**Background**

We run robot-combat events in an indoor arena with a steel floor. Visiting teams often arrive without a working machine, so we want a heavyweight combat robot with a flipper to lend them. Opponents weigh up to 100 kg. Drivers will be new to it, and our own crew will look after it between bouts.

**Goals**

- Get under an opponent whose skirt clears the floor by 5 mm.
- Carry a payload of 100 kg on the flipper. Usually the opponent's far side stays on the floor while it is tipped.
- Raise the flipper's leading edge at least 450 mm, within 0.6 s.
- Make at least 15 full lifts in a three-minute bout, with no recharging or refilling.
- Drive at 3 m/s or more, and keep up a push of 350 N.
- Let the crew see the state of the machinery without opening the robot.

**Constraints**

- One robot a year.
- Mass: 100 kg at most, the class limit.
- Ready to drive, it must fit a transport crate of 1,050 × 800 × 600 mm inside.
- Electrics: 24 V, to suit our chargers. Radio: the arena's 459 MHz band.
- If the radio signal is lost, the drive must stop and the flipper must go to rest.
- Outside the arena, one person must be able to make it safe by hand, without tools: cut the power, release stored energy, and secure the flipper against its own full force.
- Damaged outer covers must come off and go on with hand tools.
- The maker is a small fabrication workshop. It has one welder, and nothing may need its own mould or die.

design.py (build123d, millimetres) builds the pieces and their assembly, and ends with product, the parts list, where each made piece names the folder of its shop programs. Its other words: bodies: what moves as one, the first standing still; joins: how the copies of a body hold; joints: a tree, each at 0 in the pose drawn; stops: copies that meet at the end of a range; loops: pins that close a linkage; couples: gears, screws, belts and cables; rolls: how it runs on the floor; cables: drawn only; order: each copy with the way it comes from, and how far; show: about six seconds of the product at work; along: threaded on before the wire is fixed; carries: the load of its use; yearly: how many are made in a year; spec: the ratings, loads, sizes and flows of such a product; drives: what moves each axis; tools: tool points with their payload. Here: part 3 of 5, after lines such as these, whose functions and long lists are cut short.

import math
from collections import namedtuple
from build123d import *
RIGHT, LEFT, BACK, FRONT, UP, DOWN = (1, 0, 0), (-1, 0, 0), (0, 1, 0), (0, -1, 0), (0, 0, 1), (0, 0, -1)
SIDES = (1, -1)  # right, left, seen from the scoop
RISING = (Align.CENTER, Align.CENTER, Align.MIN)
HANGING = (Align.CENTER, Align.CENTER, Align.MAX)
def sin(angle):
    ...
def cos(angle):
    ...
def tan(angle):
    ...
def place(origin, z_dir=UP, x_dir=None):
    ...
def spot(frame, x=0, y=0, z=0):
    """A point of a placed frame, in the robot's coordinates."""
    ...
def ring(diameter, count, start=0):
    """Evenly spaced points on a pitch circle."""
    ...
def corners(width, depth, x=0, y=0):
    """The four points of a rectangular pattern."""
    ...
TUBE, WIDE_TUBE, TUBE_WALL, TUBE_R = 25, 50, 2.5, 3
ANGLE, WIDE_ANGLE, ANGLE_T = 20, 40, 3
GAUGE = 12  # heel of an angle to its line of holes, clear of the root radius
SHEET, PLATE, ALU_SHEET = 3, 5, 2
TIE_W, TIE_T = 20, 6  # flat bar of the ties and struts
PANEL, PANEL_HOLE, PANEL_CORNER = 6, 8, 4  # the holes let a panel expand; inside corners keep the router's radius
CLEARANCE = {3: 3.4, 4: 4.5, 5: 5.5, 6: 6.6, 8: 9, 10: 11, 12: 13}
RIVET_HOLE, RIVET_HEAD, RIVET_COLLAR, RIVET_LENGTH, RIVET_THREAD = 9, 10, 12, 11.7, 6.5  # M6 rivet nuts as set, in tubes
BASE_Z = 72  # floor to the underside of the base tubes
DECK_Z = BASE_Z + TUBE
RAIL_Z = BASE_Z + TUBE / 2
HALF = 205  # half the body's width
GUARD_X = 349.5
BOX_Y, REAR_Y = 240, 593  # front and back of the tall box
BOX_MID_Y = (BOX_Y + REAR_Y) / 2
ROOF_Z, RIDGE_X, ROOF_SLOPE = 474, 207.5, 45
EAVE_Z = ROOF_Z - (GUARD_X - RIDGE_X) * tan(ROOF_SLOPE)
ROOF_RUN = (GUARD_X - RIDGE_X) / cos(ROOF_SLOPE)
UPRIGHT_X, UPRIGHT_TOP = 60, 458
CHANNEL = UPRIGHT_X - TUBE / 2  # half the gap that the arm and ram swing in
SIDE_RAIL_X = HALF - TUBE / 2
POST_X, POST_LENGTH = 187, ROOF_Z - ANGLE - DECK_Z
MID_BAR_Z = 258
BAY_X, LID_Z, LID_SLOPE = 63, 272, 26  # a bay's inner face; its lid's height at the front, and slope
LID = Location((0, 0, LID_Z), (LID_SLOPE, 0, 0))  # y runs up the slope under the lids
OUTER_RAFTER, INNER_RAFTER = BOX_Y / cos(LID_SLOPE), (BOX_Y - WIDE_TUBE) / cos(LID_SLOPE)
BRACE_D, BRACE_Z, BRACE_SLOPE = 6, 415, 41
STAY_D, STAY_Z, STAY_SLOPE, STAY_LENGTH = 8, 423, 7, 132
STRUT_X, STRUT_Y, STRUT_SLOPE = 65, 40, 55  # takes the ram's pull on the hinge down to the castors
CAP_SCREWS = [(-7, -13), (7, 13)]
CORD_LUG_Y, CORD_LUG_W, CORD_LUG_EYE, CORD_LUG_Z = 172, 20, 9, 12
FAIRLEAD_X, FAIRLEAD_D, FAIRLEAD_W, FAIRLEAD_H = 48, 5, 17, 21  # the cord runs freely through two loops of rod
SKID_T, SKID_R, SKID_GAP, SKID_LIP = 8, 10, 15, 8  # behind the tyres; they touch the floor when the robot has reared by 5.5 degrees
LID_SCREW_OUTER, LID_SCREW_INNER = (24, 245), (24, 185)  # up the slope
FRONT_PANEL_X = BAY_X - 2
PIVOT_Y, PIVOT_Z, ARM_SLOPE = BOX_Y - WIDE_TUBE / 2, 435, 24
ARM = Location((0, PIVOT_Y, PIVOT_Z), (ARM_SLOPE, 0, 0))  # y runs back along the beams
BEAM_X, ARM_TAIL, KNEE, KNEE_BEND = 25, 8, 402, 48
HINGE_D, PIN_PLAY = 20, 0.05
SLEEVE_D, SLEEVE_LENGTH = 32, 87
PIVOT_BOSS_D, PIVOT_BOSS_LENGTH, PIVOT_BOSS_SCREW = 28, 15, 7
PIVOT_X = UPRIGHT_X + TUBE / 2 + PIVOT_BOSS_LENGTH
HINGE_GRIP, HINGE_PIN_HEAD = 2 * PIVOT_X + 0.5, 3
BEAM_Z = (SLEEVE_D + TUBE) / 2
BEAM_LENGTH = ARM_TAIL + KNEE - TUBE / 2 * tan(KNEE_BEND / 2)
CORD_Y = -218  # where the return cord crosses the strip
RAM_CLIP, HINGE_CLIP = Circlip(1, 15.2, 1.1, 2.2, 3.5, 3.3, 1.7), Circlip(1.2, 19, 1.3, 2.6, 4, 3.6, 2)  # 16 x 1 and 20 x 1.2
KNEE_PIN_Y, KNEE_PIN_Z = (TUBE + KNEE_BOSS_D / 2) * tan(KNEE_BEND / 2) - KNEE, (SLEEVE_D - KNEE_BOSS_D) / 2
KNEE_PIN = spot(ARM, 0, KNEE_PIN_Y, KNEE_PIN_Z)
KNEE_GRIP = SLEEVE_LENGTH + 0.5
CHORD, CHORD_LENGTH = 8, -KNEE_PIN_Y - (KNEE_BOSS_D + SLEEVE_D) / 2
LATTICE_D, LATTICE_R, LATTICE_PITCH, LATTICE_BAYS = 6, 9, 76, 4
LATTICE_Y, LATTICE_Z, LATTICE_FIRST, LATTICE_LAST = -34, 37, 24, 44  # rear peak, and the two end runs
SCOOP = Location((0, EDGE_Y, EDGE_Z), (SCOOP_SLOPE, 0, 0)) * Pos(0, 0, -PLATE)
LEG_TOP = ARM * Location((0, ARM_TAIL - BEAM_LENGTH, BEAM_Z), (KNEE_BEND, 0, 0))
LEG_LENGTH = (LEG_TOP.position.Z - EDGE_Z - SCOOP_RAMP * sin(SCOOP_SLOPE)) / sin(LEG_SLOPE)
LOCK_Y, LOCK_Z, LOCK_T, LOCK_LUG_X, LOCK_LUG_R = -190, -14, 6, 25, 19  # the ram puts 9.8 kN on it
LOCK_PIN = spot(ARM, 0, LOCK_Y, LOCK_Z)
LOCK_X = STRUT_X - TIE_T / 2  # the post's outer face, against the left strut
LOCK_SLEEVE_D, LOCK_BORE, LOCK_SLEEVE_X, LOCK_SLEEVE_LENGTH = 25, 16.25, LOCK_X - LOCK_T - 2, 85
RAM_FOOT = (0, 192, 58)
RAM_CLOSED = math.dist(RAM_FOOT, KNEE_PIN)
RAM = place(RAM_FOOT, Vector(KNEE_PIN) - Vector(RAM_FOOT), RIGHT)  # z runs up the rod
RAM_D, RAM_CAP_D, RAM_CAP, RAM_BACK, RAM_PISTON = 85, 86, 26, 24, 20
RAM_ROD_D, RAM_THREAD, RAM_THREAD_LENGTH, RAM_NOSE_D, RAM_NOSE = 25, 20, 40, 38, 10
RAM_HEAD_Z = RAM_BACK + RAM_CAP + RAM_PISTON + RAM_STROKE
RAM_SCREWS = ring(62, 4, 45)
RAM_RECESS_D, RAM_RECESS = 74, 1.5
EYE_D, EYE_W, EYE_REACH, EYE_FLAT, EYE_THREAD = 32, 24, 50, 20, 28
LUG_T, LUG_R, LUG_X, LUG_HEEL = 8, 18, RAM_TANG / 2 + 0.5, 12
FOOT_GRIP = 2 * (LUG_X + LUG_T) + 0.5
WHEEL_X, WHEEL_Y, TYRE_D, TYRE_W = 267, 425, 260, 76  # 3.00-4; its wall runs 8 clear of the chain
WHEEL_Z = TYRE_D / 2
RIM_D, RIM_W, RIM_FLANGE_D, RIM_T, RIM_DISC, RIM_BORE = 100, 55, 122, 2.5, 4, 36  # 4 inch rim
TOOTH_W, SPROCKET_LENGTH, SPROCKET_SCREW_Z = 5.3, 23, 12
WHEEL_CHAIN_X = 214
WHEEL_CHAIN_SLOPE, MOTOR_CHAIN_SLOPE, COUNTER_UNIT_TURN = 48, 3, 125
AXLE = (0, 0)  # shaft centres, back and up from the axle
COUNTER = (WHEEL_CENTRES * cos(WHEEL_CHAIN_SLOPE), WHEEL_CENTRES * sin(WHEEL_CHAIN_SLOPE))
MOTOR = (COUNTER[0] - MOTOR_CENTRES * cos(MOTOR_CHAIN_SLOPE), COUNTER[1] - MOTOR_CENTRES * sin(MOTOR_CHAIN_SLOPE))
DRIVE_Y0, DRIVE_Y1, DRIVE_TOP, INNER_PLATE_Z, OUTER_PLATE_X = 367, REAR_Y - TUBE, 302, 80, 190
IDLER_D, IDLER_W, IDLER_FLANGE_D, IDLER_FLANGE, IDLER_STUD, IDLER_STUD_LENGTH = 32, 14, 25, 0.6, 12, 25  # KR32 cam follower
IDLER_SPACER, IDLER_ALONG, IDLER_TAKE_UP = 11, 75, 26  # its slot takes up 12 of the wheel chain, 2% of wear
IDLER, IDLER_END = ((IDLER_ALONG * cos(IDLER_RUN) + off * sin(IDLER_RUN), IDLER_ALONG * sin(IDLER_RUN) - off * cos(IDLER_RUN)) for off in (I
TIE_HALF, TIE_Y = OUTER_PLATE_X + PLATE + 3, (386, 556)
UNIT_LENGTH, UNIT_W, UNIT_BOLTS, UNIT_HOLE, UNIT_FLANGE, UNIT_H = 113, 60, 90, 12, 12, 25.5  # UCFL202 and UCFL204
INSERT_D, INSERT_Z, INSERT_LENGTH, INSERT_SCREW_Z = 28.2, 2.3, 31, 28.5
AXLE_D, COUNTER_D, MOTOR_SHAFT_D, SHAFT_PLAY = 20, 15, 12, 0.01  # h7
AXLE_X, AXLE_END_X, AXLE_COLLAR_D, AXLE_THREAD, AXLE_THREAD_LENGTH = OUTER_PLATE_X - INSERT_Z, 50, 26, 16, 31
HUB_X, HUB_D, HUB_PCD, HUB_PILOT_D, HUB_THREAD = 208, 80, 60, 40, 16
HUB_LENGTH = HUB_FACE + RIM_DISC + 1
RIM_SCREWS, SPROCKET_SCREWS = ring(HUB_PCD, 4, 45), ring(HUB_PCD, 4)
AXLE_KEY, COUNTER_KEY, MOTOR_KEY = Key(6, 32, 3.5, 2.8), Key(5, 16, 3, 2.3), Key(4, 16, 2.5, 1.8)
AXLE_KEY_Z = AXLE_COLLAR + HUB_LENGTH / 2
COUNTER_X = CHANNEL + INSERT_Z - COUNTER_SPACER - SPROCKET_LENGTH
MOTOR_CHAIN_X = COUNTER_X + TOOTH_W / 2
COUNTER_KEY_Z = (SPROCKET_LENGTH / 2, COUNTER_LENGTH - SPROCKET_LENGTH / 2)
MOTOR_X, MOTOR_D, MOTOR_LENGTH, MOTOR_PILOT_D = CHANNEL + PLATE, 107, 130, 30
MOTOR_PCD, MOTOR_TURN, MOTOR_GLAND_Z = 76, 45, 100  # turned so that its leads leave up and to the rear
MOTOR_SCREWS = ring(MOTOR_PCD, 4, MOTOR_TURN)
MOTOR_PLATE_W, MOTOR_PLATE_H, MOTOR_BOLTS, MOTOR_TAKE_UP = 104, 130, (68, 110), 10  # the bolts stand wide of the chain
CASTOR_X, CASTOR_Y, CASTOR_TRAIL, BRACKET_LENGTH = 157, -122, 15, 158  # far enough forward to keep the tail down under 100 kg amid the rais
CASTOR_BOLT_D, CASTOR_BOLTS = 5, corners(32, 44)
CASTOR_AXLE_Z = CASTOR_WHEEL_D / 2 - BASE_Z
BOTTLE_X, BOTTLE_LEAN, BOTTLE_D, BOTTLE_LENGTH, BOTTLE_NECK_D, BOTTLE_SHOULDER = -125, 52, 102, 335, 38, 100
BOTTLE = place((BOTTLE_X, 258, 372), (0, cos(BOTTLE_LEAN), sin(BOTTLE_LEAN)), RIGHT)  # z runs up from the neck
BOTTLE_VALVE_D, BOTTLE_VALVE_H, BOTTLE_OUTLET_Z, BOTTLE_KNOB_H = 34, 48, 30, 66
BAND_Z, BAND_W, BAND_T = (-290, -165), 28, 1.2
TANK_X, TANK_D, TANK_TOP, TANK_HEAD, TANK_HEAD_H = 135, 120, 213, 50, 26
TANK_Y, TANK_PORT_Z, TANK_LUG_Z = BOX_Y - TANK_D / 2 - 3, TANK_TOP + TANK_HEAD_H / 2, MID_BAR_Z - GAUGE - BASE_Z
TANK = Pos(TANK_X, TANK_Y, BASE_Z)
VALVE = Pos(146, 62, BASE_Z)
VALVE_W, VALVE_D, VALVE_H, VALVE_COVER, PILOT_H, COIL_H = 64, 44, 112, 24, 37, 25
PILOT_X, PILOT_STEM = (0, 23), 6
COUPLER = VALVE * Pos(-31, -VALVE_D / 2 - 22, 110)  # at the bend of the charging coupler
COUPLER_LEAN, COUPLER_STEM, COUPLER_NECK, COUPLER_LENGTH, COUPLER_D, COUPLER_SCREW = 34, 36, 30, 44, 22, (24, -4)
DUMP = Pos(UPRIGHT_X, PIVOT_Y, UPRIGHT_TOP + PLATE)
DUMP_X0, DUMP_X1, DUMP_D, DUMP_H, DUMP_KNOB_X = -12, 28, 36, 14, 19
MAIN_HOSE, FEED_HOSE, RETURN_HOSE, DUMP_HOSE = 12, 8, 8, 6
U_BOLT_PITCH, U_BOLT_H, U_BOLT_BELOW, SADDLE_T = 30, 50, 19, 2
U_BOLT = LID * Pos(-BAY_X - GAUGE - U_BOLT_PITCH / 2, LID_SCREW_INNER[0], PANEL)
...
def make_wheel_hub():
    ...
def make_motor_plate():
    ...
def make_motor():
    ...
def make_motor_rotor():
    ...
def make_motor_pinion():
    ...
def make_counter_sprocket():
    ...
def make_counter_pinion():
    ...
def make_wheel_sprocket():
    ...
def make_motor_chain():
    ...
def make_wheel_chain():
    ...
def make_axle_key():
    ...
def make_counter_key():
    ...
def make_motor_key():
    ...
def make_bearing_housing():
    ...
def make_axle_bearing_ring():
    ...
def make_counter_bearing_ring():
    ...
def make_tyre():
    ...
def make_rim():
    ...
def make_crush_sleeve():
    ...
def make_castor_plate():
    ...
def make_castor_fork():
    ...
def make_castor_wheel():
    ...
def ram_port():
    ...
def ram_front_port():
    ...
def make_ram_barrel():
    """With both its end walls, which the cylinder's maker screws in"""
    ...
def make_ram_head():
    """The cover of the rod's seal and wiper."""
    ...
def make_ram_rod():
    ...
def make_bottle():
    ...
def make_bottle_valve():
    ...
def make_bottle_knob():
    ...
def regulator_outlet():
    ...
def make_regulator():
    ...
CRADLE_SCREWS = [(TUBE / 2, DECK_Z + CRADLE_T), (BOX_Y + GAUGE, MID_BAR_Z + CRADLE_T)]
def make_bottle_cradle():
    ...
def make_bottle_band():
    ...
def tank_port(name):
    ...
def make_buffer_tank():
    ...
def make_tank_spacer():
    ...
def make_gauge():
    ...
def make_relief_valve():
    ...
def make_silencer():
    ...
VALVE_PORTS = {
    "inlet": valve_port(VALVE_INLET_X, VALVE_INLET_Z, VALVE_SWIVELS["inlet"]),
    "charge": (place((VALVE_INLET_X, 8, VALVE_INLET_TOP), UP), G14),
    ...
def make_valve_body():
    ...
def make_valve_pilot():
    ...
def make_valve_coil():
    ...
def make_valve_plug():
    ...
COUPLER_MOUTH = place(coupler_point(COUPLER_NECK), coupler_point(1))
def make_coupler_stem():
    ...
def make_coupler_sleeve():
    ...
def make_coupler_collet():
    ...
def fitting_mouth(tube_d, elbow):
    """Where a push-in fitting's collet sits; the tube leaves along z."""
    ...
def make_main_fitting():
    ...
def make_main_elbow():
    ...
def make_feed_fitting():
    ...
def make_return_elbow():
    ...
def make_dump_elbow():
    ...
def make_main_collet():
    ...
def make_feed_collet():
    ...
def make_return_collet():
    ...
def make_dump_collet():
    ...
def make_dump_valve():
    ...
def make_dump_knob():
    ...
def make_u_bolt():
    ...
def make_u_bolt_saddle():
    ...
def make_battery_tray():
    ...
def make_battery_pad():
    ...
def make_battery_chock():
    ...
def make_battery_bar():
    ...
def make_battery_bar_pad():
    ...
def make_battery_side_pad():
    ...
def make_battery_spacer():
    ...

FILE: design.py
def make_battery():
    with BuildPart() as battery:
        block(0, BATTERY_L, -BATTERY_W / 2, BATTERY_W / 2, 0, BATTERY_H)
        fillet(battery.edges().filter_by(Axis.Z), 4)
        for s in SIDES:
            rod(POST_D, (BATTERY_POST[0], s * BATTERY_POST[1], BATTERY_H), (BATTERY_POST[0], s * BATTERY_POST[1], BATTERY_H + POST_H))
    return battery.part


def make_breaker():
    with BuildPart() as breaker:
        block(-BREAKER_W / 2, BREAKER_W / 2, -BREAKER_D, 0, 0, BREAKER_H)
        fillet(breaker.edges().filter_by(Axis.Y), 3)
        for s in SIDES:
            rod(POST_D, (s * BREAKER_POST_X, -BREAKER_D / 2, BREAKER_H), (s * BREAKER_POST_X, -BREAKER_D / 2, BREAKER_H + POST_H))
        rod(7, (BREAKER_EYE[0], -BREAKER_D, BREAKER_EYE[1]), (BREAKER_EYE[0], 0, BREAKER_EYE[1]), Mode.SUBTRACT)  # spare fixing hole
        for z in BREAKER_SCREW_Z:
            rod(4, (0, 0, z), (0, -9, z), Mode.SUBTRACT)
    return breaker.part


def make_terminal_boot():
    """Stretched over a post and the ring terminal on it."""
    post, neck = POST_D / 2 - 0.5, MAIN_LEAD / 2 + 0.5
    with BuildPart() as boot:
        turned((post, -POST_H), (BOOT_D / 2, -POST_H), (BOOT_D / 2, 2), (neck + 1.5, BOOT_H), (neck, BOOT_H), (post, 1))
    return boot.part


def make_breaker_button():
    with BuildPart() as button:
        Cylinder(7.5, 4, align=RISING)
        fillet(button.edges().sort_by(Axis.Z)[-1], 2)
    return button.part


def make_electronics_tray():
    with BuildPart() as tray:
        with BuildSketch():
            with Locations((0, DRIVE_Y0)):
                RectangleRounded(2 * TRAY_HALF, DRIVE_Y1 - DRIVE_Y0, 6, align=(Align.CENTER, Align.MIN))
            holes(CLEARANCE[6], TRAY_SCREWS)
            holes(CLEARANCE[4], MOUNT_SCREWS + TRAY_BOLTS)
            holes(CLEARANCE[3], STANDOFF_SCREWS)
            holes(GROMMET_HOLE, [(s * GROMMET_X, GROMMET_Y) for s in SIDES])
            holes(LAMP_D + 0.2, [LAMP_AT])
        extrude(amount=ALU_SHEET)
    return tray.part


def make_speed_controller():
    with BuildPart() as controller:
        Box(CONTROLLER_L, CONTROLLER_W, CONTROLLER_H / 2, align=RISING)
        Box(CONTROLLER_W - 6, CONTROLLER_W, CONTROLLER_H, align=RISING)
        with BuildSketch(Plane.XY.offset(CONTROLLER_H)):  # fan
            RectangleRounded(50, 50, 4)
            Circle(23, mode=Mode.SUBTRACT)
            Circle(10)
            with PolarLocations(16, 7):
                Rectangle(16, 2, rotation=25)
        extrude(amount=10)
        for x, y in corners(*CONTROLLER_POSTS):
            rod(11, (x, y, 0), (x, y, CONTROLLER_H / 2 + 6))
        for x, y in corners(*CONTROLLER_MOUNTS):
            rod(4, (x, y, 0), (x, y, MOUNT_STUD + 2), Mode.SUBTRACT)
    return controller.part


def make_rubber_mount():
    with BuildPart() as mount:
        Cylinder(MOUNT_D / 2, MOUNT_H, align=RISING)
        rod(4, (0, 0, -MOUNT_STUD), (0, 0, MOUNT_H + MOUNT_STUD))
    return mount.part


def make_grommet():
    with BuildPart() as grommet:
        turned((GROMMET_BORE / 2, 2), (GROMMET_D / 2 - 1, 2), (GROMMET_D / 2, 0), (GROMMET_HOLE / 2, 0), (GROMMET_HOLE / 2, -ALU_SHEET),
               (GROMMET_D / 2, -ALU_SHEET), (GROMMET_D / 2 - 1, -ALU_SHEET - 2), (GROMMET_BORE / 2, -ALU_SHEET - 2))
    return grommet.part


def make_bus_block():
    with BuildPart() as bus:
        Box(BUS_W, BUS_D, BUS_H, align=RISING)
        Box(14, 2 * BUS_SCREW_Y + 12, 3, align=RISING)
        block(-1, 1, -BUS_D / 2, BUS_D / 2, BUS_H, BUS_H + 6)  # barrier between the poles
        for s in SIDES:
            rod(CLEARANCE[4], (0, s * BUS_SCREW_Y, 0), (0, s * BUS_SCREW_Y, 3), Mode.SUBTRACT)
    return bus.part


def make_fuse_holder():
    with BuildPart() as holder:
        Box(HOLDER_W, HOLDER_D, HOLDER_H, align=RISING)
        Box(HOLDER_W, 2 * FUSE_SCREW_Y + 12, 3, align=RISING)
        with Locations((0, 0, HOLDER_H)):
            Box(FUSE_W - 0.05, FUSE_D, FUSE_SEAT, align=HANGING, mode=Mode.SUBTRACT)
        for s in SIDES:
            rod(CLEARANCE[4], (0, s * FUSE_SCREW_Y, 0), (0, s * FUSE_SCREW_Y, 3), Mode.SUBTRACT)
    return holder.part


def make_fuse():
    with BuildPart() as fuse:
        Box(FUSE_W, FUSE_D, 2 * FUSE_SEAT)
        chamfer(fuse.edges().group_by(Axis.Z)[0], 0.8)
    return fuse.part


def make_receiver():
    with BuildPart() as receiver:
        Box(RECEIVER_W, RECEIVER_D, RECEIVER_H, align=RISING)
        fillet(receiver.edges().filter_by(Axis.Y), 1.5)
    return receiver.part


def make_receiver_pad():
    with BuildPart() as pad:
        with BuildSketch():
            RectangleRounded(RECEIVER_W + 2, RECEIVER_D + 2, 2)
        extrude(amount=PAD_T)
    return pad.part


def make_weapon_board():
    with BuildPart() as board:
        with BuildSketch():
            Rectangle(BOARD_W, BOARD_D)
            holes(BOARD_HOLE, BOARD_SCREWS)
        extrude(amount=BOARD_T)
    return board.part


def make_board_hood():
    with BuildPart() as hood:
        with BuildSketch():
            RectangleRounded(HOOD_W, HOOD_D, 3)
        extrude(amount=HOOD_H)
        chamfer(hood.edges().group_by(Axis.Z)[-1], 0.8)
        with BuildSketch():  # ears
            with Locations(*[(x - math.copysign(3, x), y) for x, y in HOOD_EARS]):
                RectangleRounded(18, 12, 3)
            holes(CLEARANCE[4], HOOD_EARS)
        extrude(amount=HOOD_EAR_T)
        Box(HOOD_W - 2 * HOOD_WALL, HOOD_D - 2 * HOOD_WALL, HOOD_H - HOOD_WALL, align=RISING, mode=Mode.SUBTRACT)
        block(-HOOD_W, 0, HOOD_NOTCH_Y - HOOD_NOTCH_W / 2, HOOD_NOTCH_Y + HOOD_NOTCH_W / 2, 0, HOOD_NOTCH_H, Mode.SUBTRACT)  # cable way
    return hood.part


def make_standoff():
    with BuildPart() as standoff:
        Cylinder(3.245, STANDOFF, align=RISING)
        chamfer(standoff.edges().filter_by(GeomType.CIRCLE), 0.44)
        hexagon(5.5, 0, STANDOFF, Rot(0, 0, 30), Mode.INTERSECT)
        rod(3, (0, 0, 0), (0, 0, STANDOFF), Mode.SUBTRACT)
    return standoff.part


def make_power_lamp():
    with BuildPart() as lamp:
        turned((0, -24), (LAMP_D / 2, -24), (LAMP_D / 2, 0), (7, 0), (7, 2), (4, 2), (3, 3.5), (0, 3.5))
    return lamp.part


def make_lamp_nut():
    with BuildPart() as nut:
        hexagon(15, 0, 2.5)
        rod(LAMP_D, (0, 0, 0), (0, 0, 2.5), Mode.SUBTRACT)
    return nut.part


def make_link_socket():
    with BuildPart() as socket:
        with BuildSketch():
            SlotCenterToCenter(2 * LINK_SCREW_Y, LINK_W + 4, rotation=90)
            holes(CLEARANCE[3], ring(2 * LINK_SCREW_Y, 2, 90))
        extrude(amount=-LINK_FLANGE)
        Box(LINK_W + 4, LINK_D + 4, 18, align=HANGING)
        Box(LINK_W + 0.1, LINK_D + 0.1, 10, align=HANGING, mode=Mode.SUBTRACT)
    return socket.part


def make_charge_socket():
    with BuildPart() as socket:
        with BuildSketch():
            SlotCenterToCenter(2 * CHARGE_SCREW_Y, 10, rotation=90)
            holes(CLEARANCE[3], ring(2 * CHARGE_SCREW_Y, 2, 90))
        extrude(amount=-LINK_FLANGE)
        Cylinder(CHARGE_D / 2, CHARGE_DEPTH, align=HANGING)
        for s in SIDES:
            rod(3, (s * CHARGE_PIN_X, 0, 0), (s * CHARGE_PIN_X, 0, -12), Mode.SUBTRACT)  # sunk contacts
    return socket.part


def make_link_plug():
    with BuildPart() as plug:
        block(-LINK_W / 2, LINK_W / 2, -LINK_D / 2, LINK_D / 2, -10, PLATE + PANEL + 1)
        chamfer(plug.edges().group_by(Axis.Z)[0], 1)
    return plug.part


def make_link_loop():
    with BuildPart() as loop:
        with BuildLine(Plane.YZ) as path:
            Line((-LINK_PIN_Y, 0), (-LINK_PIN_Y, LINK_LOOP_H - 2 * LINK_PIN_Y))
            ThreePointArc((-LINK_PIN_Y, LINK_LOOP_H - 2 * LINK_PIN_Y), (0, LINK_LOOP_H - LINK_PIN_Y), (LINK_PIN_Y, LINK_LOOP_H - 2 * LINK_PIN_Y))
            Line((LINK_PIN_Y, LINK_LOOP_H - 2 * LINK_PIN_Y), (LINK_PIN_Y, 0))
        with BuildSketch():
            with Locations((0, -LINK_PIN_Y)):
                Circle(3)
        sweep(path=path.line)
    return loop.part


def make_aerial_base():
    with BuildPart() as base:
        with BuildSketch():
            RectangleRounded(TUBE, AERIAL_BASE_D, TUBE_R)
        extrude(amount=AERIAL_BASE_H)
        drill(AERIAL_BASE_HOLES)
    return base.part


def make_aerial():
    with BuildPart() as whip:
        Cylinder(AERIAL_D / 2, AERIAL_LENGTH, align=RISING)
        chamfer(whip.edges().filter_by(GeomType.CIRCLE), 0.5)
    return whip.part


def make_aerial_tag():
    with BuildPart() as tag:
        with BuildSketch():
            Circle(TAG_RING / 2)
            with Locations((TAG_REACH / 2, 0)):
                SlotCenterToCenter(TAG_REACH, TAG_W)
            holes(4.3, [(0, 0)])
            holes(1.6, [(TAG_REACH, 0)])
        extrude(amount=TAG_T)
    return tag.part


# ================================================================ armour
def pane(shape, screws, windows=()):
    """A polycarbonate panel, its thickness to both sides of its plane."""
    with BuildPart() as panel:
        with BuildSketch():
            add(shape)
            holes(PANEL_HOLE, screws)
            for d, at in windows:
                holes(d, [at])
        extrude(amount=PANEL / 2, both=True)
    return panel.part


def lid_height(y):
    return LID_Z + y * tan(LID_SLOPE)


def make_front_panel():
    with BuildSketch() as shape:
        add(outline((FRONT_PANEL_X, BASE_Z), (HALF + PANEL, BASE_Z), (HALF + PANEL, lid_height(-PANEL)), (FRONT_PANEL_X, lid_height(-PANEL))))
        with Locations((CASTOR_X, BASE_Z)):
            RectangleRounded(WIDE_TUBE + 10, 2 * TUBE + 10, PANEL_CORNER, mode=Mode.SUBTRACT)  # round the castor bracket and its weld
    return pane(shape.sketch, FRONT_PANEL_SCREWS)


def lid_outline():
    front, back = -PANEL / cos(LID_SLOPE), (BOX_Y - PANEL - 0.5) / cos(LID_SLOPE)
    with BuildSketch() as shape:
        add(outline((BAY_X, front), (HALF + PANEL, front), (HALF + PANEL, back), (BAY_X, back)))
        with Locations((UPRIGHT_X + TUBE / 2 + 2, INNER_RAFTER - 5)):
            RectangleRounded(TUBE, 2 * WIDE_TUBE, PANEL_CORNER, align=(Align.MAX, Align.MIN), mode=Mode.SUBTRACT)  # round the upright
    return shape.sketch


def make_right_lid():
    return pane(lid_outline(), LID_SCREWS)


def make_left_lid():
    return pane(lid_outline(), LID_SCREWS + [(BAY_X + GAUGE + U_BOLT_PITCH, LID_SCREW_INNER[0])])


def make_side_panel():
    back = BOX_Y - PANEL - 0.5
    return pane(outline((0, BASE_Z), (back, BASE_Z), (back, lid_height(back)), (0, LID_Z)), SIDE_PANEL_SCREWS + SIDE_BASE_SCREWS)


def make_guard_front():
    with BuildSketch() as shape:
        add(outline((HALF + 0.5, BASE_Z), (GUARD_X + PANEL, BASE_Z), GABLE_EAVE, GABLE_TOP, (HALF + 0.5, GABLE_TOP[1])))
        fillet(shape.vertices().group_by(Axis.Y)[0].sort_by(Axis.X)[-1], 6)
    return pane(shape.sketch, GABLE_SCREWS + [GUARD_BASE_SCREW])


def make_guard_side():
    return pane(outline((BOX_Y, BASE_Z), (REAR_Y, BASE_Z), (REAR_Y, EAVE_Z - 0.5), (BOX_Y, EAVE_Z - 0.5)), GUARD_SIDE_SCREWS)


def make_guard_roof():
    with BuildSketch() as shape:
        Rectangle(ROOF_RUN - 1, REAR_Y - BOX_Y)
    return pane(shape.sketch, ROOF_SCREWS)


def make_top_panel():
    with BuildSketch() as shape:
        with Locations((0, BOX_MID_Y)):
            Rectangle(2 * RIDGE_X - 1, REAR_Y - BOX_Y)
    return pane(shape.sketch, TOP_SCREWS, [(HAND_HOLE, HAND_HOLE_AT), (LINK_D + 8, (LINK_X, LINK_Y)), (CHARGE_D + 4, (LINK_X, LINK_Y + CHARGE_Y))])


def make_rear_panel():
    half = [(GUARD_X + PANEL, BASE_Z), GABLE_EAVE, GABLE_TOP]
    with BuildSketch() as shape:
        add(outline(*half, *[(-x, z) for x, z in reversed(half)]))
        fillet(shape.vertices().group_by(Axis.Y)[0], 6)
    return pane(shape.sketch, REAR_SCREWS + REAR_BASE_SCREWS)


# ================================================================ standard fasteners
def shank(d, length):
    turned((0, 0), (d / 2, 0), (d / 2, 0.6 - length), (d / 2 - 0.6, -length), (0, -length))

def make_button_screw(d, length):
    """ISO 7380"""
    head_d, head, key = {3: (5.7, 1.65, 2), 4: (7.6, 2.2, 2.5), 6: (10.5, 3.3, 4)}[d]
    with BuildPart() as screw:
        with BuildSketch(Plane.XZ):
            with BuildLine():
                Polyline((0.2 * head_d + 0.4, head), (0, head), (0, 0), (head_d / 2, 0), (head_d / 2, 0.15 * head))
                RadiusArc((head_d / 2, 0.15 * head), (0.2 * head_d + 0.4, head), -0.55 * head_d)
            make_face()
        revolve(axis=Axis.Z)
        shank(d, length)
        hexagon(key, 0.35 * head, head, mode=Mode.SUBTRACT)
    return screw.part


def make_panel_screw(length):
    """ISO 7380-2 M6: its flange spreads the load on the polycarbonate."""
    with BuildPart() as screw:
        add(make_button_screw(6, length))
        turned((4, 0), (6.8, 0), (6.8, 0.8), (6.4, 1.2), (4, 1.2))
    return screw.part


def make_cap_screw(d, length):
    """ISO 4762"""
    head_d, key = {3: (5.5, 2.5), 4: (7, 3), 5: (8.5, 4), 6: (10, 5), 8: (13, 6)}[d]
    with BuildPart() as screw:
        Cylinder(head_d / 2, d, align=RISING)
        chamfer(screw.edges().sort_by(Axis.Z)[-1], d / 10)
        shank(d, length)
        hexagon(key, 0.45 * d, d, mode=Mode.SUBTRACT)
    return screw.part


def make_countersunk_screw(length):
    """ISO 10642 M6"""
    with BuildPart() as screw:
        turned((0, 0), (6.72, 0), (3, -3.72), (0, -3.72))
        shank(6, length)
        hexagon(4, -2.6, 0, mode=Mode.SUBTRACT)
    return screw.part


def make_hexagon_bolt(d, length):
    """ISO 4017"""
    flats, head = {5: (8, 3.5), 10: (16, 6.4)}[d]
    with BuildPart() as bolt:
        hexagon(flats, 0, head)
        shank(d, length)
    return bolt.part


def make_set_screw(d, length):
    """ISO 4026"""
    with BuildPart() as screw:
        shank(d, length)
        hexagon(d / 2, -1.9, 0, mode=Mode.SUBTRACT)
    return screw.part


def make_stud():
    with BuildPart() as stud:
        shank(5, STUD_LENGTH)
    return stud.part


def make_lock_nut(d):
    """ISO 10511"""
    flats, body, height = {4: (7, 3.2, 5), 5: (8, 4.7, 6.2), 6: (10, 5.2, 7), 8: (13, 6.8, 9.2), 10: (16, 8.4, 11.4), 16: (24, 14.8, 19.6)}[d]
    with BuildPart() as nut:
        hexagon(flats, 0, body)
        turned((0, body), (0.47 * flats, body), (0.4 * flats, height), (0, height))
        rod(d, (0, 0, 0), (0, 0, height), Mode.SUBTRACT)
    return nut.part


def make_thin_nut(d):
    """ISO 4035"""
    flats, height = {4: (7, 2.2), 6: (10, 3.2), 12: (18, 6), 20: (30, 10)}[d]
    with BuildPart() as nut:
        hexagon(flats, 0, height)
        rod(d, (0, 0, 0), (0, 0, height), Mode.SUBTRACT)
    return nut.part


def make_rivet_nut():
    """As set: its head lies flush, and its neck is folded to a collar behind the tube's wall."""
    r, neck, fold = RIVET_HOLE / 2, 3.6, -TUBE_WALL - 1.6
    with BuildPart() as nut:
        turned((neck, 0), (RIVET_HEAD / 2, 0), (r, r - RIVET_HEAD / 2), (r, -TUBE_WALL), (RIVET_COLLAR / 2, -TUBE_WALL), (RIVET_COLLAR / 2, fold), (r, fold),
               (r, -RIVET_LENGTH), (3, -RIVET_LENGTH), (3, RIVET_THREAD - RIVET_LENGTH), (neck, RIVET_THREAD - RIVET_LENGTH))
    return nut.part


def make_washer(d):
    """ISO 7089; for M6 the wide ISO 7093"""
    bore_d, outside, thickness = {6: (6.4, 18, 1.6), 8: (8.4, 16, 1.6), 12: (13, 24, 2.5), 16: (17, 30, 3)}[d]
    with BuildPart() as washer:
        turned((bore_d / 2, 0), (outside / 2, 0), (outside / 2, thickness), (bore_d / 2, thickness))
    return washer.part


def make_circlip(size):
    """DIN 471"""
    r = size.groove / 2
    with BuildPart() as clip:
        with BuildSketch():
            with Locations((0, 0.4)):
                Circle(r + size.width - 0.4)
            with Locations((0, -r - size.lug)):
                RectangleRounded(3 * size.gap, size.lug + 1.5, 1, align=(Align.CENTER, Align.MIN))
            Circle(r, mode=Mode.SUBTRACT)
            Rectangle(size.gap, 2 * r, align=(Align.CENTER, Align.MAX), mode=Mode.SUBTRACT)
            holes(size.hole, [(s * size.gap, -r - 1.5) for s in SIDES])
        extrude(amount=size.t)
    return clip.part


# ================================================================ where the pieces sit; right before left
def on_shaft(side, x, centre, turn=0, inward=False):
    """On one of a side's three shafts, x from the middle: z points outward, and x lies at that angle from the rear."""
    return place((side * x, WHEEL_Y + centre[0], WHEEL_Z + centre[1]), (-side if inward else side, 0, 0), (0, cos(turn), sin(turn)))


def crosswise(x, y=0, z=0):
    """For a plate that is drawn in (y, z)."""
    return place((x, y, z), RIGHT, BACK)


def facing_front(side, y):
    """For a panel that is drawn in (x, z); the left one is turned over."""
    return place((0, y, 0), (0, -side, 0), (side, 0, 0))


def roof(side):
    middle = (side * (RIDGE_X + GUARD_X) / 2, BOX_MID_Y, (ROOF_Z + EAVE_Z) / 2)
    return place(middle, (side * sin(ROOF_SLOPE), 0, cos(ROOF_SLOPE)), (side * cos(ROOF_SLOPE), 0, -sin(ROOF_SLOPE)))


def against_shaft(frame, shaft_d, z, turn, length):
    """A set screw of that length, run down on its shaft."""
    return frame * Rot(0, 0, turn) * place(((shaft_d - SHAFT_PLAY) / 2 + length, 0, z), RIGHT)


def in_keyseat(frame, key, shaft_d, z):
    return frame * place((shaft_d / 2 - key.shaft_depth, 0, z), RIGHT, UP)


def rivet_nut_seats():
    """Each rivet nut: the copy that carries it, and its place, with z pointing away from the metal."""
    return [(f"{name}-{k}", at * place(bore.at, -Vector(bore.along)))
            for name, (bore_list, places) in CARRIERS.items() for k, at in enumerate(places, 1) for bore in bore_list if bore.kind == "rivet"]


def carrier(name):
    return CARRIERS[name][1]


CARRIERS = {  # the frame's members that carry the panels: their holes, and their places
    "Front bar": (FRONT_BAR_HOLES, [Pos(0, TUBE / 2, RAIL_Z)]),
    "Rear bar": (REAR_BAR_HOLES, [Pos(0, REAR_Y - TUBE / 2, RAIL_Z)]),
    "Right side rail": (side_rail_holes(1), [Pos(SIDE_RAIL_X, TUBE, RAIL_Z)]),
    "Left side rail": (side_rail_holes(-1), [Pos(-SIDE_RAIL_X, TUBE, RAIL_Z)]),
    "Channel rail": (CHANNEL_RAIL_HOLES, [Pos(s * UPRIGHT_X, TUBE, RAIL_Z) for s in SIDES]),
    "Guard bar": (GUARD_BAR_HOLES, [place((s * HALF, BOX_Y + TUBE / 2, RAIL_Z), (0, 0, s), (s, 0, 0)) for s in SIDES]),
    "Box post": (BOX_POST_HOLES, [Pos(POST_X, BOX_Y, DECK_Z), place((-POST_X, BOX_Y, ROOF_Z - ANGLE), DOWN, LEFT),
                                  place((POST_X, REAR_Y, ROOF_Z - ANGLE), DOWN, RIGHT), place((-POST_X, REAR_Y, DECK_Z), UP, LEFT)]),
    "Guard post": (GUARD_POST_HOLES, [place((GUARD_X, BOX_Y, EAVE_Z), DOWN, LEFT), Pos(-GUARD_X, BOX_Y, DECK_Z),
                                      place((GUARD_X, REAR_Y, DECK_Z), UP, LEFT), place((-GUARD_X, REAR_Y, EAVE_Z), DOWN, RIGHT)]),
    "Mid bar": (MID_BAR_HOLES, [place((0, BOX_Y, MID_BAR_Z), DOWN, LEFT)]),
    "Top bar": (TOP_BAR_HOLES, [place((0, BOX_Y, ROOF_Z), DOWN, LEFT), place((0, REAR_Y, ROOF_Z), DOWN, RIGHT)]),
    "Edge strip": (EDGE_STRIP_HOLES, [place((s * RIDGE_X, BOX_MID_Y, ROOF_Z), UP, (s, 0, 0)) for s in SIDES] + [roof(s) * Pos(ROOF_RUN / 2, 0, 0) for s in SIDES]),
    "Right outer post": (RIGHT_OUTER_POST_HOLES, [Location((HALF, 0, DECK_Z), 90)]),
    "Left outer post": (LEFT_OUTER_POST_HOLES, [Pos(-HALF, 0, DECK_Z)]),
    "Right inner post": (RIGHT_INNER_POST_HOLES, [Pos(BAY_X, 0, DECK_Z)]),
    "Left inner post": (LEFT_INNER_POST_HOLES, [Location((-BAY_X, 0, DECK_Z), 90)]),
    "Right outer rafter": (RIGHT_OUTER_RAFTER_HOLES, [LID * place((HALF, 0, 0), BACK, DOWN)]),
    "Left outer rafter": (LEFT_OUTER_RAFTER_HOLES, [LID * place((-HALF, 0, 0), BACK, RIGHT)]),
    "Right inner rafter": (RIGHT_INNER_RAFTER_HOLES, [LID * place((BAY_X, 0, 0), BACK, RIGHT)]),
    "Left inner rafter": (LEFT_INNER_RAFTER_HOLES, [LID * place((-BAY_X, 0, 0), BACK, DOWN)]),
}
RIVET_NUTS = rivet_nut_seats()
CORD_LUG = place((UPRIGHT_X, CORD_LUG_Y, DECK_Z), FRONT, RIGHT)
STRIP_TOP = ARM * Pos(0, CORD_Y, BEAM_Z + TUBE / 2 + SHEET)
FAIRLEADS = [Pos(FAIRLEAD_X, TUBE / 2, DECK_Z), STRIP_TOP * Rot(0, 0, 90)]
HINGE_PIN_AT = place((PIVOT_X, PIVOT_Y, PIVOT_Z), LEFT, BACK)
LOCK_PIN_AT = place((-LOCK_X, *LOCK_PIN[1:]), LEFT, FRONT)
KNEE_PIN_AT = place((SLEEVE_LENGTH / 2, *KNEE_PIN[1:]), LEFT, BACK)
FOOT_PIN_AT = place((LUG_X + LUG_T, *RAM_FOOT[1:]), LEFT, BACK)

AXLES = [on_shaft(s, AXLE_X, AXLE, WHEEL_CHAIN_SLOPE) for s in SIDES]
HUBS = [on_shaft(s, HUB_X, AXLE, WHEEL_CHAIN_SLOPE) for s in SIDES]
WHEELS = [on_shaft(s, WHEEL_X, AXLE, WHEEL_CHAIN_SLOPE) for s in SIDES]
WHEEL_SPROCKETS = [on_shaft(s, WHEEL_CHAIN_X, AXLE, WHEEL_CHAIN_SLOPE) for s in SIDES]
COUNTERSHAFTS = [on_shaft(s, COUNTER_X, COUNTER, WHEEL_CHAIN_SLOPE) for s in SIDES]
COUNTER_SPROCKETS = [on_shaft(s, MOTOR_CHAIN_X, COUNTER, WHEEL_CHAIN_SLOPE) for s in SIDES]
COUNTER_PINIONS = [on_shaft(s, WHEEL_CHAIN_X, COUNTER, WHEEL_CHAIN_SLOPE) for s in SIDES]
MOTOR_PLATES = [on_shaft(s, CHANNEL, MOTOR) for s in SIDES]
MOTORS = [on_shaft(s, MOTOR_X, MOTOR, MOTOR_TURN) for s in SIDES]
ROTORS = [on_shaft(s, MOTOR_X, MOTOR, MOTOR_CHAIN_SLOPE) for s in SIDES]
MOTOR_PINIONS = [on_shaft(s, MOTOR_CHAIN_X, MOTOR, MOTOR_CHAIN_SLOPE) for s in SIDES]
IDLER_SEATS = [on_shaft(s, OUTER_PLATE_X + PLATE, IDLER) for s in SIDES]
IDLERS = [seat * Pos(0, 0, IDLER_SPACER) for seat in IDLER_SEATS]
AXLE_UNITS, COUNTER_UNITS = ([on_shaft(s, x, centre, turn, x == OUTER_PLATE_X) for s in SIDES for x in (CHANNEL, OUTER_PLATE_X)]
                             for centre, turn in ((AXLE, 0), (COUNTER, COUNTER_UNIT_TURN)))
UNIT_BOLT_SEATS = [unit * Pos(x, y) for unit in AXLE_UNITS + COUNTER_UNITS for x, y in ring(UNIT_BOLTS, 2)]
MOTOR_BOLT_SEATS = [plate * Pos(x, y, PLATE) for plate in MOTOR_PLATES for x, y in corners(*MOTOR_BOLTS)]
GRUB_SCREWS = [against_shaft(unit, d, INSERT_SCREW_Z, turn, 4) for units, d in ((AXLE_UNITS, AXLE_D), (COUNTER_UNITS, COUNTER_D)) for unit in units for turn in (60, 300)]
SPROCKET_SET_SCREWS = [against_shaft(sprocket, d, SPROCKET_SCREW_Z, 180, 6)
                       for sprockets, d in ((MOTOR_PINIONS, MOTOR_SHAFT_D), (COUNTER_SPROCKETS, COUNTER_D), (COUNTER_PINIONS, COUNTER_D)) for sprocket in sprockets]
CASTORS = [Pos(s * CASTOR_X, CASTOR_Y, BASE_Z) for s in SIDES]
TURNED_OVER = Rot(180, 0, 0)

MAIN_FITTING = TANK * tank_port("outlet")
MAIN_ELBOWS = [VALVE * VALVE_PORTS["inlet"][0], VALVE * VALVE_PORTS["lift"][0], RAM * ram_port()]
RETURN_ELBOWS = [VALVE * VALVE_PORTS["return"][0], RAM * ram_front_port()]
SILENCERS = [VALVE * VALVE_PORTS[name][0] for name in ("lift exhaust", "return exhaust")]
FEED_FITTINGS = [BOTTLE * regulator_outlet(), TANK * tank_port("inlet"), VALVE * VALVE_PORTS["charge"][0]]
DUMP_ELBOW = TANK * tank_port("dump")
MAIN_COLLETS = [MAIN_FITTING * fitting_mouth(MAIN_HOSE, False)] + [elbow * fitting_mouth(MAIN_HOSE, True) for elbow in MAIN_ELBOWS]
FEED_COLLETS = [fitting * fitting_mouth(FEED_HOSE, False) for fitting in FEED_FITTINGS]
RETURN_COLLETS = [elbow * fitting_mouth(RETURN_HOSE, True) for elbow in RETURN_ELBOWS]
DUMP_COLLET = DUMP_ELBOW * fitting_mouth(DUMP_HOSE, True)
GAUGE_AT = TANK * Pos(0, 0, TANK_TOP + TANK_HEAD_H)
COIL_AT = VALVE * Pos(0, 0, VALVE_H + PILOT_H)
U_BOLT_LEGS = [U_BOLT * Pos(x, y) for x, y in ring(U_BOLT_PITCH, 2)]

BATTERIES = [place((s * BATTERY_GAP / 2, BATTERY_Y - SIDE_GAP / 2, BATTERY_Z), UP, (s, 0, 0)) for s in SIDES]
BATTERY_POSTS = [spot(battery, BATTERY_POST[0], s * BATTERY_POST[1], BATTERY_H + POST_H) for battery in BATTERIES for s in SIDES]  # minus before plus
BREAKER_OUT, BREAKER_IN = (spot(BREAKER, s * BREAKER_POST_X, -BREAKER_D / 2, BREAKER_H + POST_H) for s in SIDES)
CONTROLLERS = [place((s * CONTROLLER_X, CONTROLLER_Y, TRAY_Z + MOUNT_H), UP, (s, 0, 0)) for s in SIDES]
UNDER_TRAY = TRAY_Z - ALU_SHEET
BOARD = Pos(HOOD_X, HOOD_Y, TRAY_Z + STANDOFF)
RECEIVER = Pos(RECEIVER_X, RECEIVER_Y, TRAY_Z + PAD_T)
LINK = Pos(LINK_X, LINK_Y, ROOF_Z - PLATE)
CHARGE = LINK * Pos(0, CHARGE_Y, 0)
FUSE = Pos(FUSE_X, FUSE_Y, TRAY_Z + HOLDER_H)
AERIAL = AERIAL_BASE * place(Vector(AERIAL_MOUTH) - Vector(AERIAL_WAY) * AERIAL_DEPTH, AERIAL_WAY)
AERIAL_TAG = AERIAL_BASE * place((0, -AERIAL_BASE_D / 2, AERIAL_Z), FRONT, LEFT)

if __name__ == "__main__":
    m6x12, m6x16, m3x6 = make_button_screw(6, 12), make_button_screw(6, 16), make_button_screw(3, 6)
    panel_screw, base_screw, housing = make_panel_screw(12), make_panel_screw(20), make_bearing_housing()

    def copies(piece, places):
        return [at * piece for at in places]

    assembly = Compound(children=[
        *copies(make_front_bar(), carrier("Front bar")),  # Front bar
        *copies(make_rear_bar(), carrier("Rear bar")),  # Rear bar
        *copies(make_right_side_rail(), carrier("Right side rail")),  # Right side rail
        *copies(make_left_side_rail(), carrier("Left side rail")),  # Left side rail
        *copies(make_channel_rail(), carrier("Channel rail")),  # Channel rail
        Pos(0, BOX_Y - TUBE / 2, RAIL_Z) * make_ram_bar(),  # Ram bar-1
        *copies(make_guard_bar(), carrier("Guard bar")),  # Guard bar
        *copies(make_castor_bracket(), [Pos(s * CASTOR_X, 0, RAIL_Z) for s in SIDES]),  # Castor bracket
        *copies(make_ram_lug(), [crosswise(x, *RAM_FOOT[1:]) for x in (LUG_X, -LUG_X - LUG_T)]),  # Ram lug
        *copies(make_tail_skid(), [crosswise(s * WHEEL_X - SKID_T / 2, REAR_Y, BASE_Z) for s in SIDES]),  # Tail skid
        CORD_LUG * make_cord_lug(),  # Cord lug-1
        *copies(make_cord_fairlead(), FAIRLEADS),  # Cord fairlead
        crosswise(-LOCK_X, *LOCK_PIN[1:]) * make_lock_post(),  # Lock post-1
        *copies(make_upright(), [Pos(s * UPRIGHT_X, PIVOT_Y, DECK_Z) for s in SIDES]),  # Upright
        *copies(make_upright_strut(), [place((s * STRUT_X, STRUT_Y, DECK_Z), (0, cos(STRUT_SLOPE), sin(STRUT_SLOPE)), RIGHT) for s in SIDES]),  # Upright strut
        *copies(make_upright_cap(), [Pos(s * UPRIGHT_X, PIVOT_Y, UPRIGHT_TOP) for s in SIDES]),  # Upright cap
        *copies(make_pivot_boss(), [place((s * PIVOT_X, PIVOT_Y, PIVOT_Z), (-s, 0, 0), DOWN) for s in SIDES]),  # Pivot boss
        *copies(make_inner_drive_plate(), [crosswise(x, WHEEL_Y, WHEEL_Z) for x in (CHANNEL - PLATE, -CHANNEL)]),  # Inner drive plate
        *copies(make_outer_drive_plate(), [crosswise(x, WHEEL_Y, WHEEL_Z) for x in (OUTER_PLATE_X, -OUTER_PLATE_X - PLATE)]),  # Outer drive plate
        *copies(make_tie_bar(), [Pos(0, y, DRIVE_TOP + TIE_T / 2) for y in TIE_Y]),  # Tie bar
        *copies(make_box_post(), carrier("Box post")),  # Box post
        *copies(make_guard_post(), carrier("Guard post")),  # Guard post
        *copies(make_mid_bar(), carrier("Mid bar")),  # Mid bar
        *copies(make_top_bar(), carrier("Top bar")),  # Top bar
        *copies(make_edge_strip(), carrier("Edge strip")),  # Edge strip
        LINK * make_link_plate(),  # Link plate-1
        Pos(UPRIGHT_X + TUBE / 2, BOX_Y, ROOF_Z) * make_hose_guard(),  # Hose guard-1
        place((-POST_X, BOX_Y + GAUGE, BRACE_Z), (cos(BRACE_SLOPE), 0, sin(BRACE_SLOPE)), (sin(BRACE_SLOPE), 0, -cos(BRACE_SLOPE))) * make_corner_brace(),  # Corner brace-1
        place((POST_X, BOX_Y + STAY_D / 2, STAY_Z), (-cos(STAY_SLOPE), 0, sin(STAY_SLOPE)), (sin(STAY_SLOPE), 0, cos(STAY_SLOPE))) * make_upright_stay(),  # Upright stay-1
        *copies(make_right_outer_post(), carrier("Right outer post")),  # Right outer post
        *copies(make_left_outer_post(), carrier("Left outer post")),  # Left outer post
        *copies(make_right_inner_post(), carrier("Right inner post")),  # Right inner post
        *copies(make_left_inner_post(), carrier("Left inner post")),  # Left inner post
        *copies(make_right_outer_rafter(), carrier("Right outer rafter")),  # Right outer rafter
        *copies(make_left_outer_rafter(), carrier("Left outer rafter")),  # Left outer rafter
        *copies(make_right_inner_rafter(), carrier("Right inner rafter")),  # Right inner rafter
        *copies(make_left_inner_rafter(), carrier("Left inner rafter")),  # Left inner rafter
        *copies(make_rivet_nut(), [at for _, at in RIVET_NUTS]),  # Rivet nut
        Pos(0, 0, BASE_Z - SHEET) * make_floor(),  # Floor-1
        *copies(m6x16, [place((x, y, BASE_Z - SHEET), DOWN) for x, y in FLOOR_SCREWS]),  # Floor screw
        *copies(m6x12, [place((x, y, BASE_Z - SHEET), DOWN) for x, y in FLOOR_VALVE_SCREWS]),  # Foot screw

        *copies(make_arm_beam(), [ARM * Pos(s * BEAM_X, ARM_TAIL - BEAM_LENGTH, BEAM_Z) for s in SIDES]),  # Arm beam
        *copies(make_arm_leg(), [LEG_TOP * Pos(s * BEAM_X, -LEG_LENGTH, 0) for s in SIDES]),  # Arm leg
        ARM * Pos(0, ARM_TAIL, BEAM_Z + TUBE / 2) * make_arm_strip(),  # Arm strip-1
        *copies(make_arm_chord(), [ARM * Pos(s * (BEAM_X + (TUBE - CHORD) / 2), -SLEEVE_D / 2, KNEE_PIN_Z) for s in SIDES]),  # Arm chord
        *copies(make_arm_lattice(), [ARM * Pos(s * (BEAM_X + (TUBE + LATTICE_D) / 2), LATTICE_Y, LATTICE_Z) for s in SIDES]),  # Arm lattice
        SCOOP * make_scoop(),  # Scoop-1
        ARM * place((-SLEEVE_LENGTH / 2, 0, 0), RIGHT) * make_hinge_sleeve(),  # Hinge sleeve-1
        *copies(make_knee_boss(), [place((s * TUBE / 2, *KNEE_PIN[1:]), (s, 0, 0)) for s in SIDES]),  # Knee boss
        *copies(make_hinge_bush(), [ARM * place((s * SLEEVE_LENGTH / 2, 0, 0), (-s, 0, 0)) for s in SIDES]),  # Hinge bush
        *copies(make_lock_lug(), [ARM * crosswise(s * LOCK_LUG_X - LOCK_T / 2, LOCK_Y, LOCK_Z) for s in SIDES]),  # Lock lug
        crosswise(-LOCK_SLEEVE_X, *LOCK_PIN[1:]) * make_lock_sleeve(),  # Lock sleeve-1
        LOCK_PIN_AT * make_lock_pin(),  # Lock pin-1
        LOCK_PIN_AT * make_lock_ring(),  # Lock ring-1
        HINGE_PIN_AT * make_hinge_pin(),  # Hinge pin-1
        HINGE_PIN_AT * Pos(0, 0, HINGE_GRIP) * make_circlip(HINGE_CLIP),  # Hinge circlip-1
        *copies(make_set_screw(4, 4), [place((s * (PIVOT_X - PIVOT_BOSS_SCREW), PIVOT_Y, PIVOT_Z - (HINGE_D - PIN_PLAY) / 2 - 4), DOWN) for s in SIDES]),  # Hinge set screw
        KNEE_PIN_AT * make_knee_pin(),  # Knee pin-1
        FOOT_PIN_AT * make_foot_pin(),  # Foot pin-1
        *copies(make_circlip(RAM_CLIP), [KNEE_PIN_AT * Pos(0, 0, KNEE_GRIP), FOOT_PIN_AT * Pos(0, 0, FOOT_GRIP)]),  # Circlip
        RAM * make_ram_barrel(),  # Ram barrel-1
        RAM * make_ram_head(),  # Ram head-1
        *copies(make_cap_screw(6, 20), [RAM * Pos(x, y, RAM_HEAD_Z + RAM_CAP - RAM_RECESS) for x, y in RAM_SCREWS]),  # Ram head screw
        RAM * make_ram_rod(),  # Ram rod-1
        RAM * Pos(0, 0, RAM_CLOSED - EYE_REACH - 10) * make_thin_nut(RAM_THREAD),  # Rod nut-1
        RAM * Pos(0, 0, RAM_CLOSED) * make_rod_eye(),  # Rod eye-1

        *copies(housing, AXLE_UNITS),  # Axle bearing
        *copies(make_axle_bearing_ring(), AXLE_UNITS),  # Axle bearing ring
        *copies(housing, COUNTER_UNITS),  # Counter bearing
        *copies(make_counter_bearing_ring(), COUNTER_UNITS),  # Counter bearing ring
        *copies(make_hexagon_bolt(10, 30), [seat * Pos(0, 0, -PLATE) * TURNED_OVER for seat in UNIT_BOLT_SEATS]),  # Bearing bolt
        *copies(make_lock_nut(10), [seat * Pos(0, 0, UNIT_FLANGE) for seat in UNIT_BOLT_SEATS]),  # Bearing nut
        *copies(make_set_screw(6, 4), GRUB_SCREWS),  # Grub screw
        *copies(make_axle(), AXLES),  # Axle
        *copies(make_axle_key(), [in_keyseat(axle, AXLE_KEY, AXLE_D, AXLE_KEY_Z) for axle in AXLES]),  # Axle key
        *copies(make_wheel_hub(), HUBS),  # Wheel hub
        *copies(make_wheel_sprocket(), WHEEL_SPROCKETS),  # Wheel sprocket
        *copies(m6x16, [sprocket * place((x, y, -TOOTH_W / 2), DOWN) for sprocket in WHEEL_SPROCKETS for x, y in SPROCKET_SCREWS]),  # Sprocket screw
        *copies(make_washer(AXLE_THREAD), [hub * Pos(0, 0, HUB_LENGTH) for hub in HUBS]),  # Axle washer
        *copies(make_lock_nut(AXLE_THREAD), [hub * Pos(0, 0, HUB_LENGTH + 3) for hub in HUBS]),  # Axle nut
        *copies(make_rim(), WHEELS),  # Rim
        *copies(make_tyre(), WHEELS),  # Tyre
        *copies(make_cap_screw(8, 16), [wheel * Pos(x, y, RIM_DISC / 2) for wheel in WHEELS for x, y in RIM_SCREWS]),  # Rim screw
        *copies(make_countershaft(), COUNTERSHAFTS),  # Countershaft
        *copies(make_counter_key(), [in_keyseat(shaft, COUNTER_KEY, COUNTER_D, z) for shaft in COUNTERSHAFTS for z in COUNTER_KEY_Z]),  # Counter key
        *copies(make_counter_sprocket(), COUNTER_SPROCKETS),  # Counter sprocket
        *copies(make_counter_spacer(), [shaft * Pos(0, 0, SPROCKET_LENGTH) for shaft in COUNTERSHAFTS]),  # Counter spacer
        *copies(make_counter_pinion(), COUNTER_PINIONS),  # Counter pinion
        *copies(make_motor_plate(), MOTOR_PLATES),  # Motor plate
        *copies(make_motor(), MOTORS),  # Motor
        *copies(make_motor_rotor(), ROTORS),  # Motor rotor
        *copies(make_countersunk_screw(16), [plate * place((x, y, 0), DOWN) for plate in MOTOR_PLATES for x, y in MOTOR_SCREWS]),  # Motor screw
        *copies(make_motor_key(), [in_keyseat(rotor, MOTOR_KEY, MOTOR_SHAFT_D, COUNTER_X - MOTOR_X + SPROCKET_LENGTH / 2) for rotor in ROTORS]),  # Motor key
        *copies(make_motor_pinion(), MOTOR_PINIONS),  # Motor pinion
        *copies(make_set_screw(5, 6), SPROCKET_SET_SCREWS),  # Sprocket set screw
        *copies(make_washer(8), MOTOR_BOLT_SEATS),  # Motor washer
        *copies(make_cap_screw(8, 25), [seat * Pos(0, 0, 1.6) for seat in MOTOR_BOLT_SEATS]),  # Motor bolt
        *copies(make_lock_nut(8), [seat * Pos(0, 0, -2 * PLATE) * TURNED_OVER for seat in MOTOR_BOLT_SEATS]),  # Motor nut
        *copies(make_motor_chain(), MOTOR_PINIONS),  # Motor chain
        *copies(make_wheel_chain(), WHEEL_SPROCKETS),  # Wheel chain
        *copies(make_idler_spacer(), IDLER_SEATS),  # Idler spacer
        *copies(make_idler_stud(), IDLERS),  # Idler stud
        *copies(make_idler_roller(), IDLERS),  # Idler roller
        *copies(make_washer(IDLER_STUD), [seat * Pos(0, 0, -PLATE) * TURNED_OVER for seat in IDLER_SEATS]),  # Idler washer
        *copies(make_thin_nut(IDLER_STUD), [seat * Pos(0, 0, -PLATE - 2.5) * TURNED_OVER for seat in IDLER_SEATS]),  # Idler nut
        *copies(make_castor_plate(), CASTORS),  # Castor plate
        *copies(make_castor_fork(), CASTORS),  # Castor fork

        *copies(make_castor_wheel(), [castor * crosswise(0, CASTOR_TRAIL, CASTOR_AXLE_Z) for castor in CASTORS]),  # Castor wheel
        *copies(make_crush_sleeve(), [castor * Pos(x, y, TUBE_WALL) for castor in CASTORS for x, y in CASTOR_BOLTS]),  # Crush sleeve
        *copies(make_hexagon_bolt(CASTOR_BOLT_D, 30), [castor * Pos(x, y, TUBE) for castor in CASTORS for x, y in CASTOR_BOLTS]),  # Castor bolt

        Pos(BOTTLE_X, 0, 0) * make_bottle_cradle(),  # Bottle cradle-1
        Pos(BOTTLE_X, *CRADLE_SCREWS[0]) * m6x16,  # Cradle foot screw-1
        Pos(BOTTLE_X, *CRADLE_SCREWS[1]) * m6x12,  # Cradle head screw-1
        BOTTLE * make_bottle(),  # Bottle-1
        BOTTLE * make_bottle_valve(),  # Bottle valve-1
        BOTTLE * Pos(0, 0, BOTTLE_VALVE_H) * make_bottle_knob(),  # Bottle knob-1
        BOTTLE * make_regulator(),  # Regulator-1
        *copies(make_bottle_band(), [BOTTLE * Pos(0, 0, z) for z in BAND_Z]),  # Bottle band
        TANK * make_buffer_tank(),  # Buffer tank-1
        *copies(make_tank_spacer(), [Pos(x, y, BASE_Z) for x, y in FLOOR_TANK_SCREWS]),  # Tank spacer
        *copies(make_button_screw(6, 40), [place((x, y, BASE_Z - SHEET), DOWN) for x, y in FLOOR_TANK_SCREWS]),  # Tank foot screw
        TANK * place((0, BOX_Y + ANGLE_T - TANK_Y, TANK_LUG_Z), BACK) * m6x12,  # Tank screw-1
        GAUGE_AT * make_gauge(),  # Gauge-1
        TANK * tank_port("relief") * make_relief_valve(),  # Relief valve-1
        VALVE * make_valve_body(),  # Firing valve-1
        *copies(make_valve_pilot(), [VALVE * Pos(x, 0, VALVE_H) for x in PILOT_X]),  # Valve pilot
        COIL_AT * make_valve_coil(),  # Valve coil-1
        COIL_AT * make_valve_plug(),  # Valve plug-1
        *copies(make_silencer(), SILENCERS),  # Silencer
        COUPLER * make_coupler_stem(),  # Coupler stem-1
        COUPLER * COUPLER_MOUTH * make_coupler_sleeve(),  # Coupler sleeve-1
        COUPLER * Pos(0, 0, COUPLER_STEM) * make_coupler_collet(),  # Coupler collet-1
        COUPLER * place((COUPLER_SCREW[0], 18, COUPLER_SCREW[1]), FRONT) * make_cap_screw(4, 12),  # Coupler screw-1
        MAIN_FITTING * make_main_fitting(),  # Main fitting-1
        MAIN_COLLETS[0] * make_main_collet(),  # Main fitting collet-1
        *copies(make_main_elbow(), MAIN_ELBOWS),  # Main elbow
        *copies(make_main_collet(), MAIN_COLLETS[1:]),  # Main elbow collet
        *copies(make_return_elbow(), RETURN_ELBOWS),  # Return elbow
        *copies(make_return_collet(), RETURN_COLLETS),  # Return collet
        *copies(make_feed_fitting(), FEED_FITTINGS),  # Feed fitting
        *copies(make_feed_collet(), FEED_COLLETS),  # Feed collet
        DUMP_ELBOW * make_dump_elbow(),  # Dump elbow-1
        DUMP_COLLET * make_dump_collet(),  # Dump collet-1
        DUMP * make_dump_valve(),  # Dump valve-1
        DUMP * Pos(DUMP_KNOB_X, 0, DUMP_H) * make_dump_knob(),  # Dump knob-1
        *copies(make_cap_screw(5, 16), [DUMP * Pos(x, y, DUMP_H - 5) for x, y in CAP_SCREWS]),  # Dump screw
        U_BOLT * make_u_bolt(),  # U-bolt-1
        U_BOLT * make_u_bolt_saddle(),  # U-bolt saddle-1
        *copies(make_thin_nut(6), [leg * Pos(0, 0, SADDLE_T) for leg in U_BOLT_LEGS]),  # Saddle nut
        U_BOLT_LEGS[1] * Pos(0, 0, -PANEL) * TURNED_OVER * make_washer(6),  # U-bolt washer-1
        *copies(make_lock_nut(6), [leg * Pos(0, 0, -grip) * TURNED_OVER for leg, grip in zip(U_BOLT_LEGS, (PANEL + ANGLE_T, PANEL + 1.6))]),  # U-bolt nut

        Pos(0, BATTERY_Y, DECK_Z) * make_battery_tray(),  # Battery tray-1
        Pos(0, BATTERY_Y, DECK_Z + ALU_SHEET) * make_battery_pad(),  # Battery pad-1
        *copies(make_battery_chock(), [Pos(k * (BATTERY_L + BATTERY_GAP), BATTERY_Y, BATTERY_Z) for k in (1, 0, -1)]),  # Battery chock
        place((0, BATTERY_Y + BATTERY_TRAY_W / 2 - ALU_SHEET, BATTERY_Z + PAD_T + SIDE_PAD_H / 2), FRONT, RIGHT) * make_battery_side_pad(),  # Battery side pad-1
        *copies(make_battery(), BATTERIES),  # Battery
        *copies(make_battery_spacer(), [Pos(s * SIDE_RAIL_X, BATTERY_Y, DECK_Z + ALU_SHEET) for s in SIDES]),  # Battery spacer
        Pos(0, BATTERY_Y, BATTERY_BAR_Z - FOAM_T) * make_battery_bar_pad(),  # Battery bar pad-1
        Pos(0, BATTERY_Y, BATTERY_BAR_Z + BATTERY_BAR_T / 2) * make_battery_bar(),  # Battery bar-1
        *copies(make_cap_screw(6, 130), [Pos(s * SIDE_RAIL_X, BATTERY_Y, BATTERY_BAR_Z + BATTERY_BAR_T) for s in SIDES]),  # Battery bolt
        BREAKER * make_breaker(),  # Breaker-1
        BREAKER * place((BREAKER_BUTTON[0], -BREAKER_D, BREAKER_BUTTON[1]), FRONT) * make_breaker_button(),  # Breaker button-1
        *copies(make_button_screw(4, 8), [BREAKER * place((0, ALU_SHEET, z), BACK) for z in BREAKER_SCREW_Z]),  # Breaker screw
        *copies(make_terminal_boot(), [Pos(*post) for post in (*BATTERY_POSTS, BREAKER_OUT, BREAKER_IN)]),  # Terminal boot
        Pos(0, 0, UNDER_TRAY) * make_electronics_tray(),  # Electronics tray-1
        *copies(make_button_screw(6, 8), [Pos(x, y, TRAY_Z) for x, y in TRAY_SCREWS]),  # Tray screw
        *copies(make_speed_controller(), CONTROLLERS),  # Speed controller
        *copies(make_rubber_mount(), [Pos(x, y, TRAY_Z) for x, y in MOUNT_SCREWS]),  # Rubber mount
        *copies(make_lock_nut(4), [place((x, y, UNDER_TRAY), DOWN) for x, y in MOUNT_SCREWS]),  # Mount nut
        *copies(make_grommet(), [Pos(s * GROMMET_X, GROMMET_Y, TRAY_Z) for s in SIDES]),  # Grommet
        Pos(BUS_X, BUS_Y, TRAY_Z) * make_bus_block(),  # Bus block-1
        Pos(FUSE_X, FUSE_Y, TRAY_Z) * make_fuse_holder(),  # Fuse holder-1
        FUSE * make_fuse(),  # Fuse-1
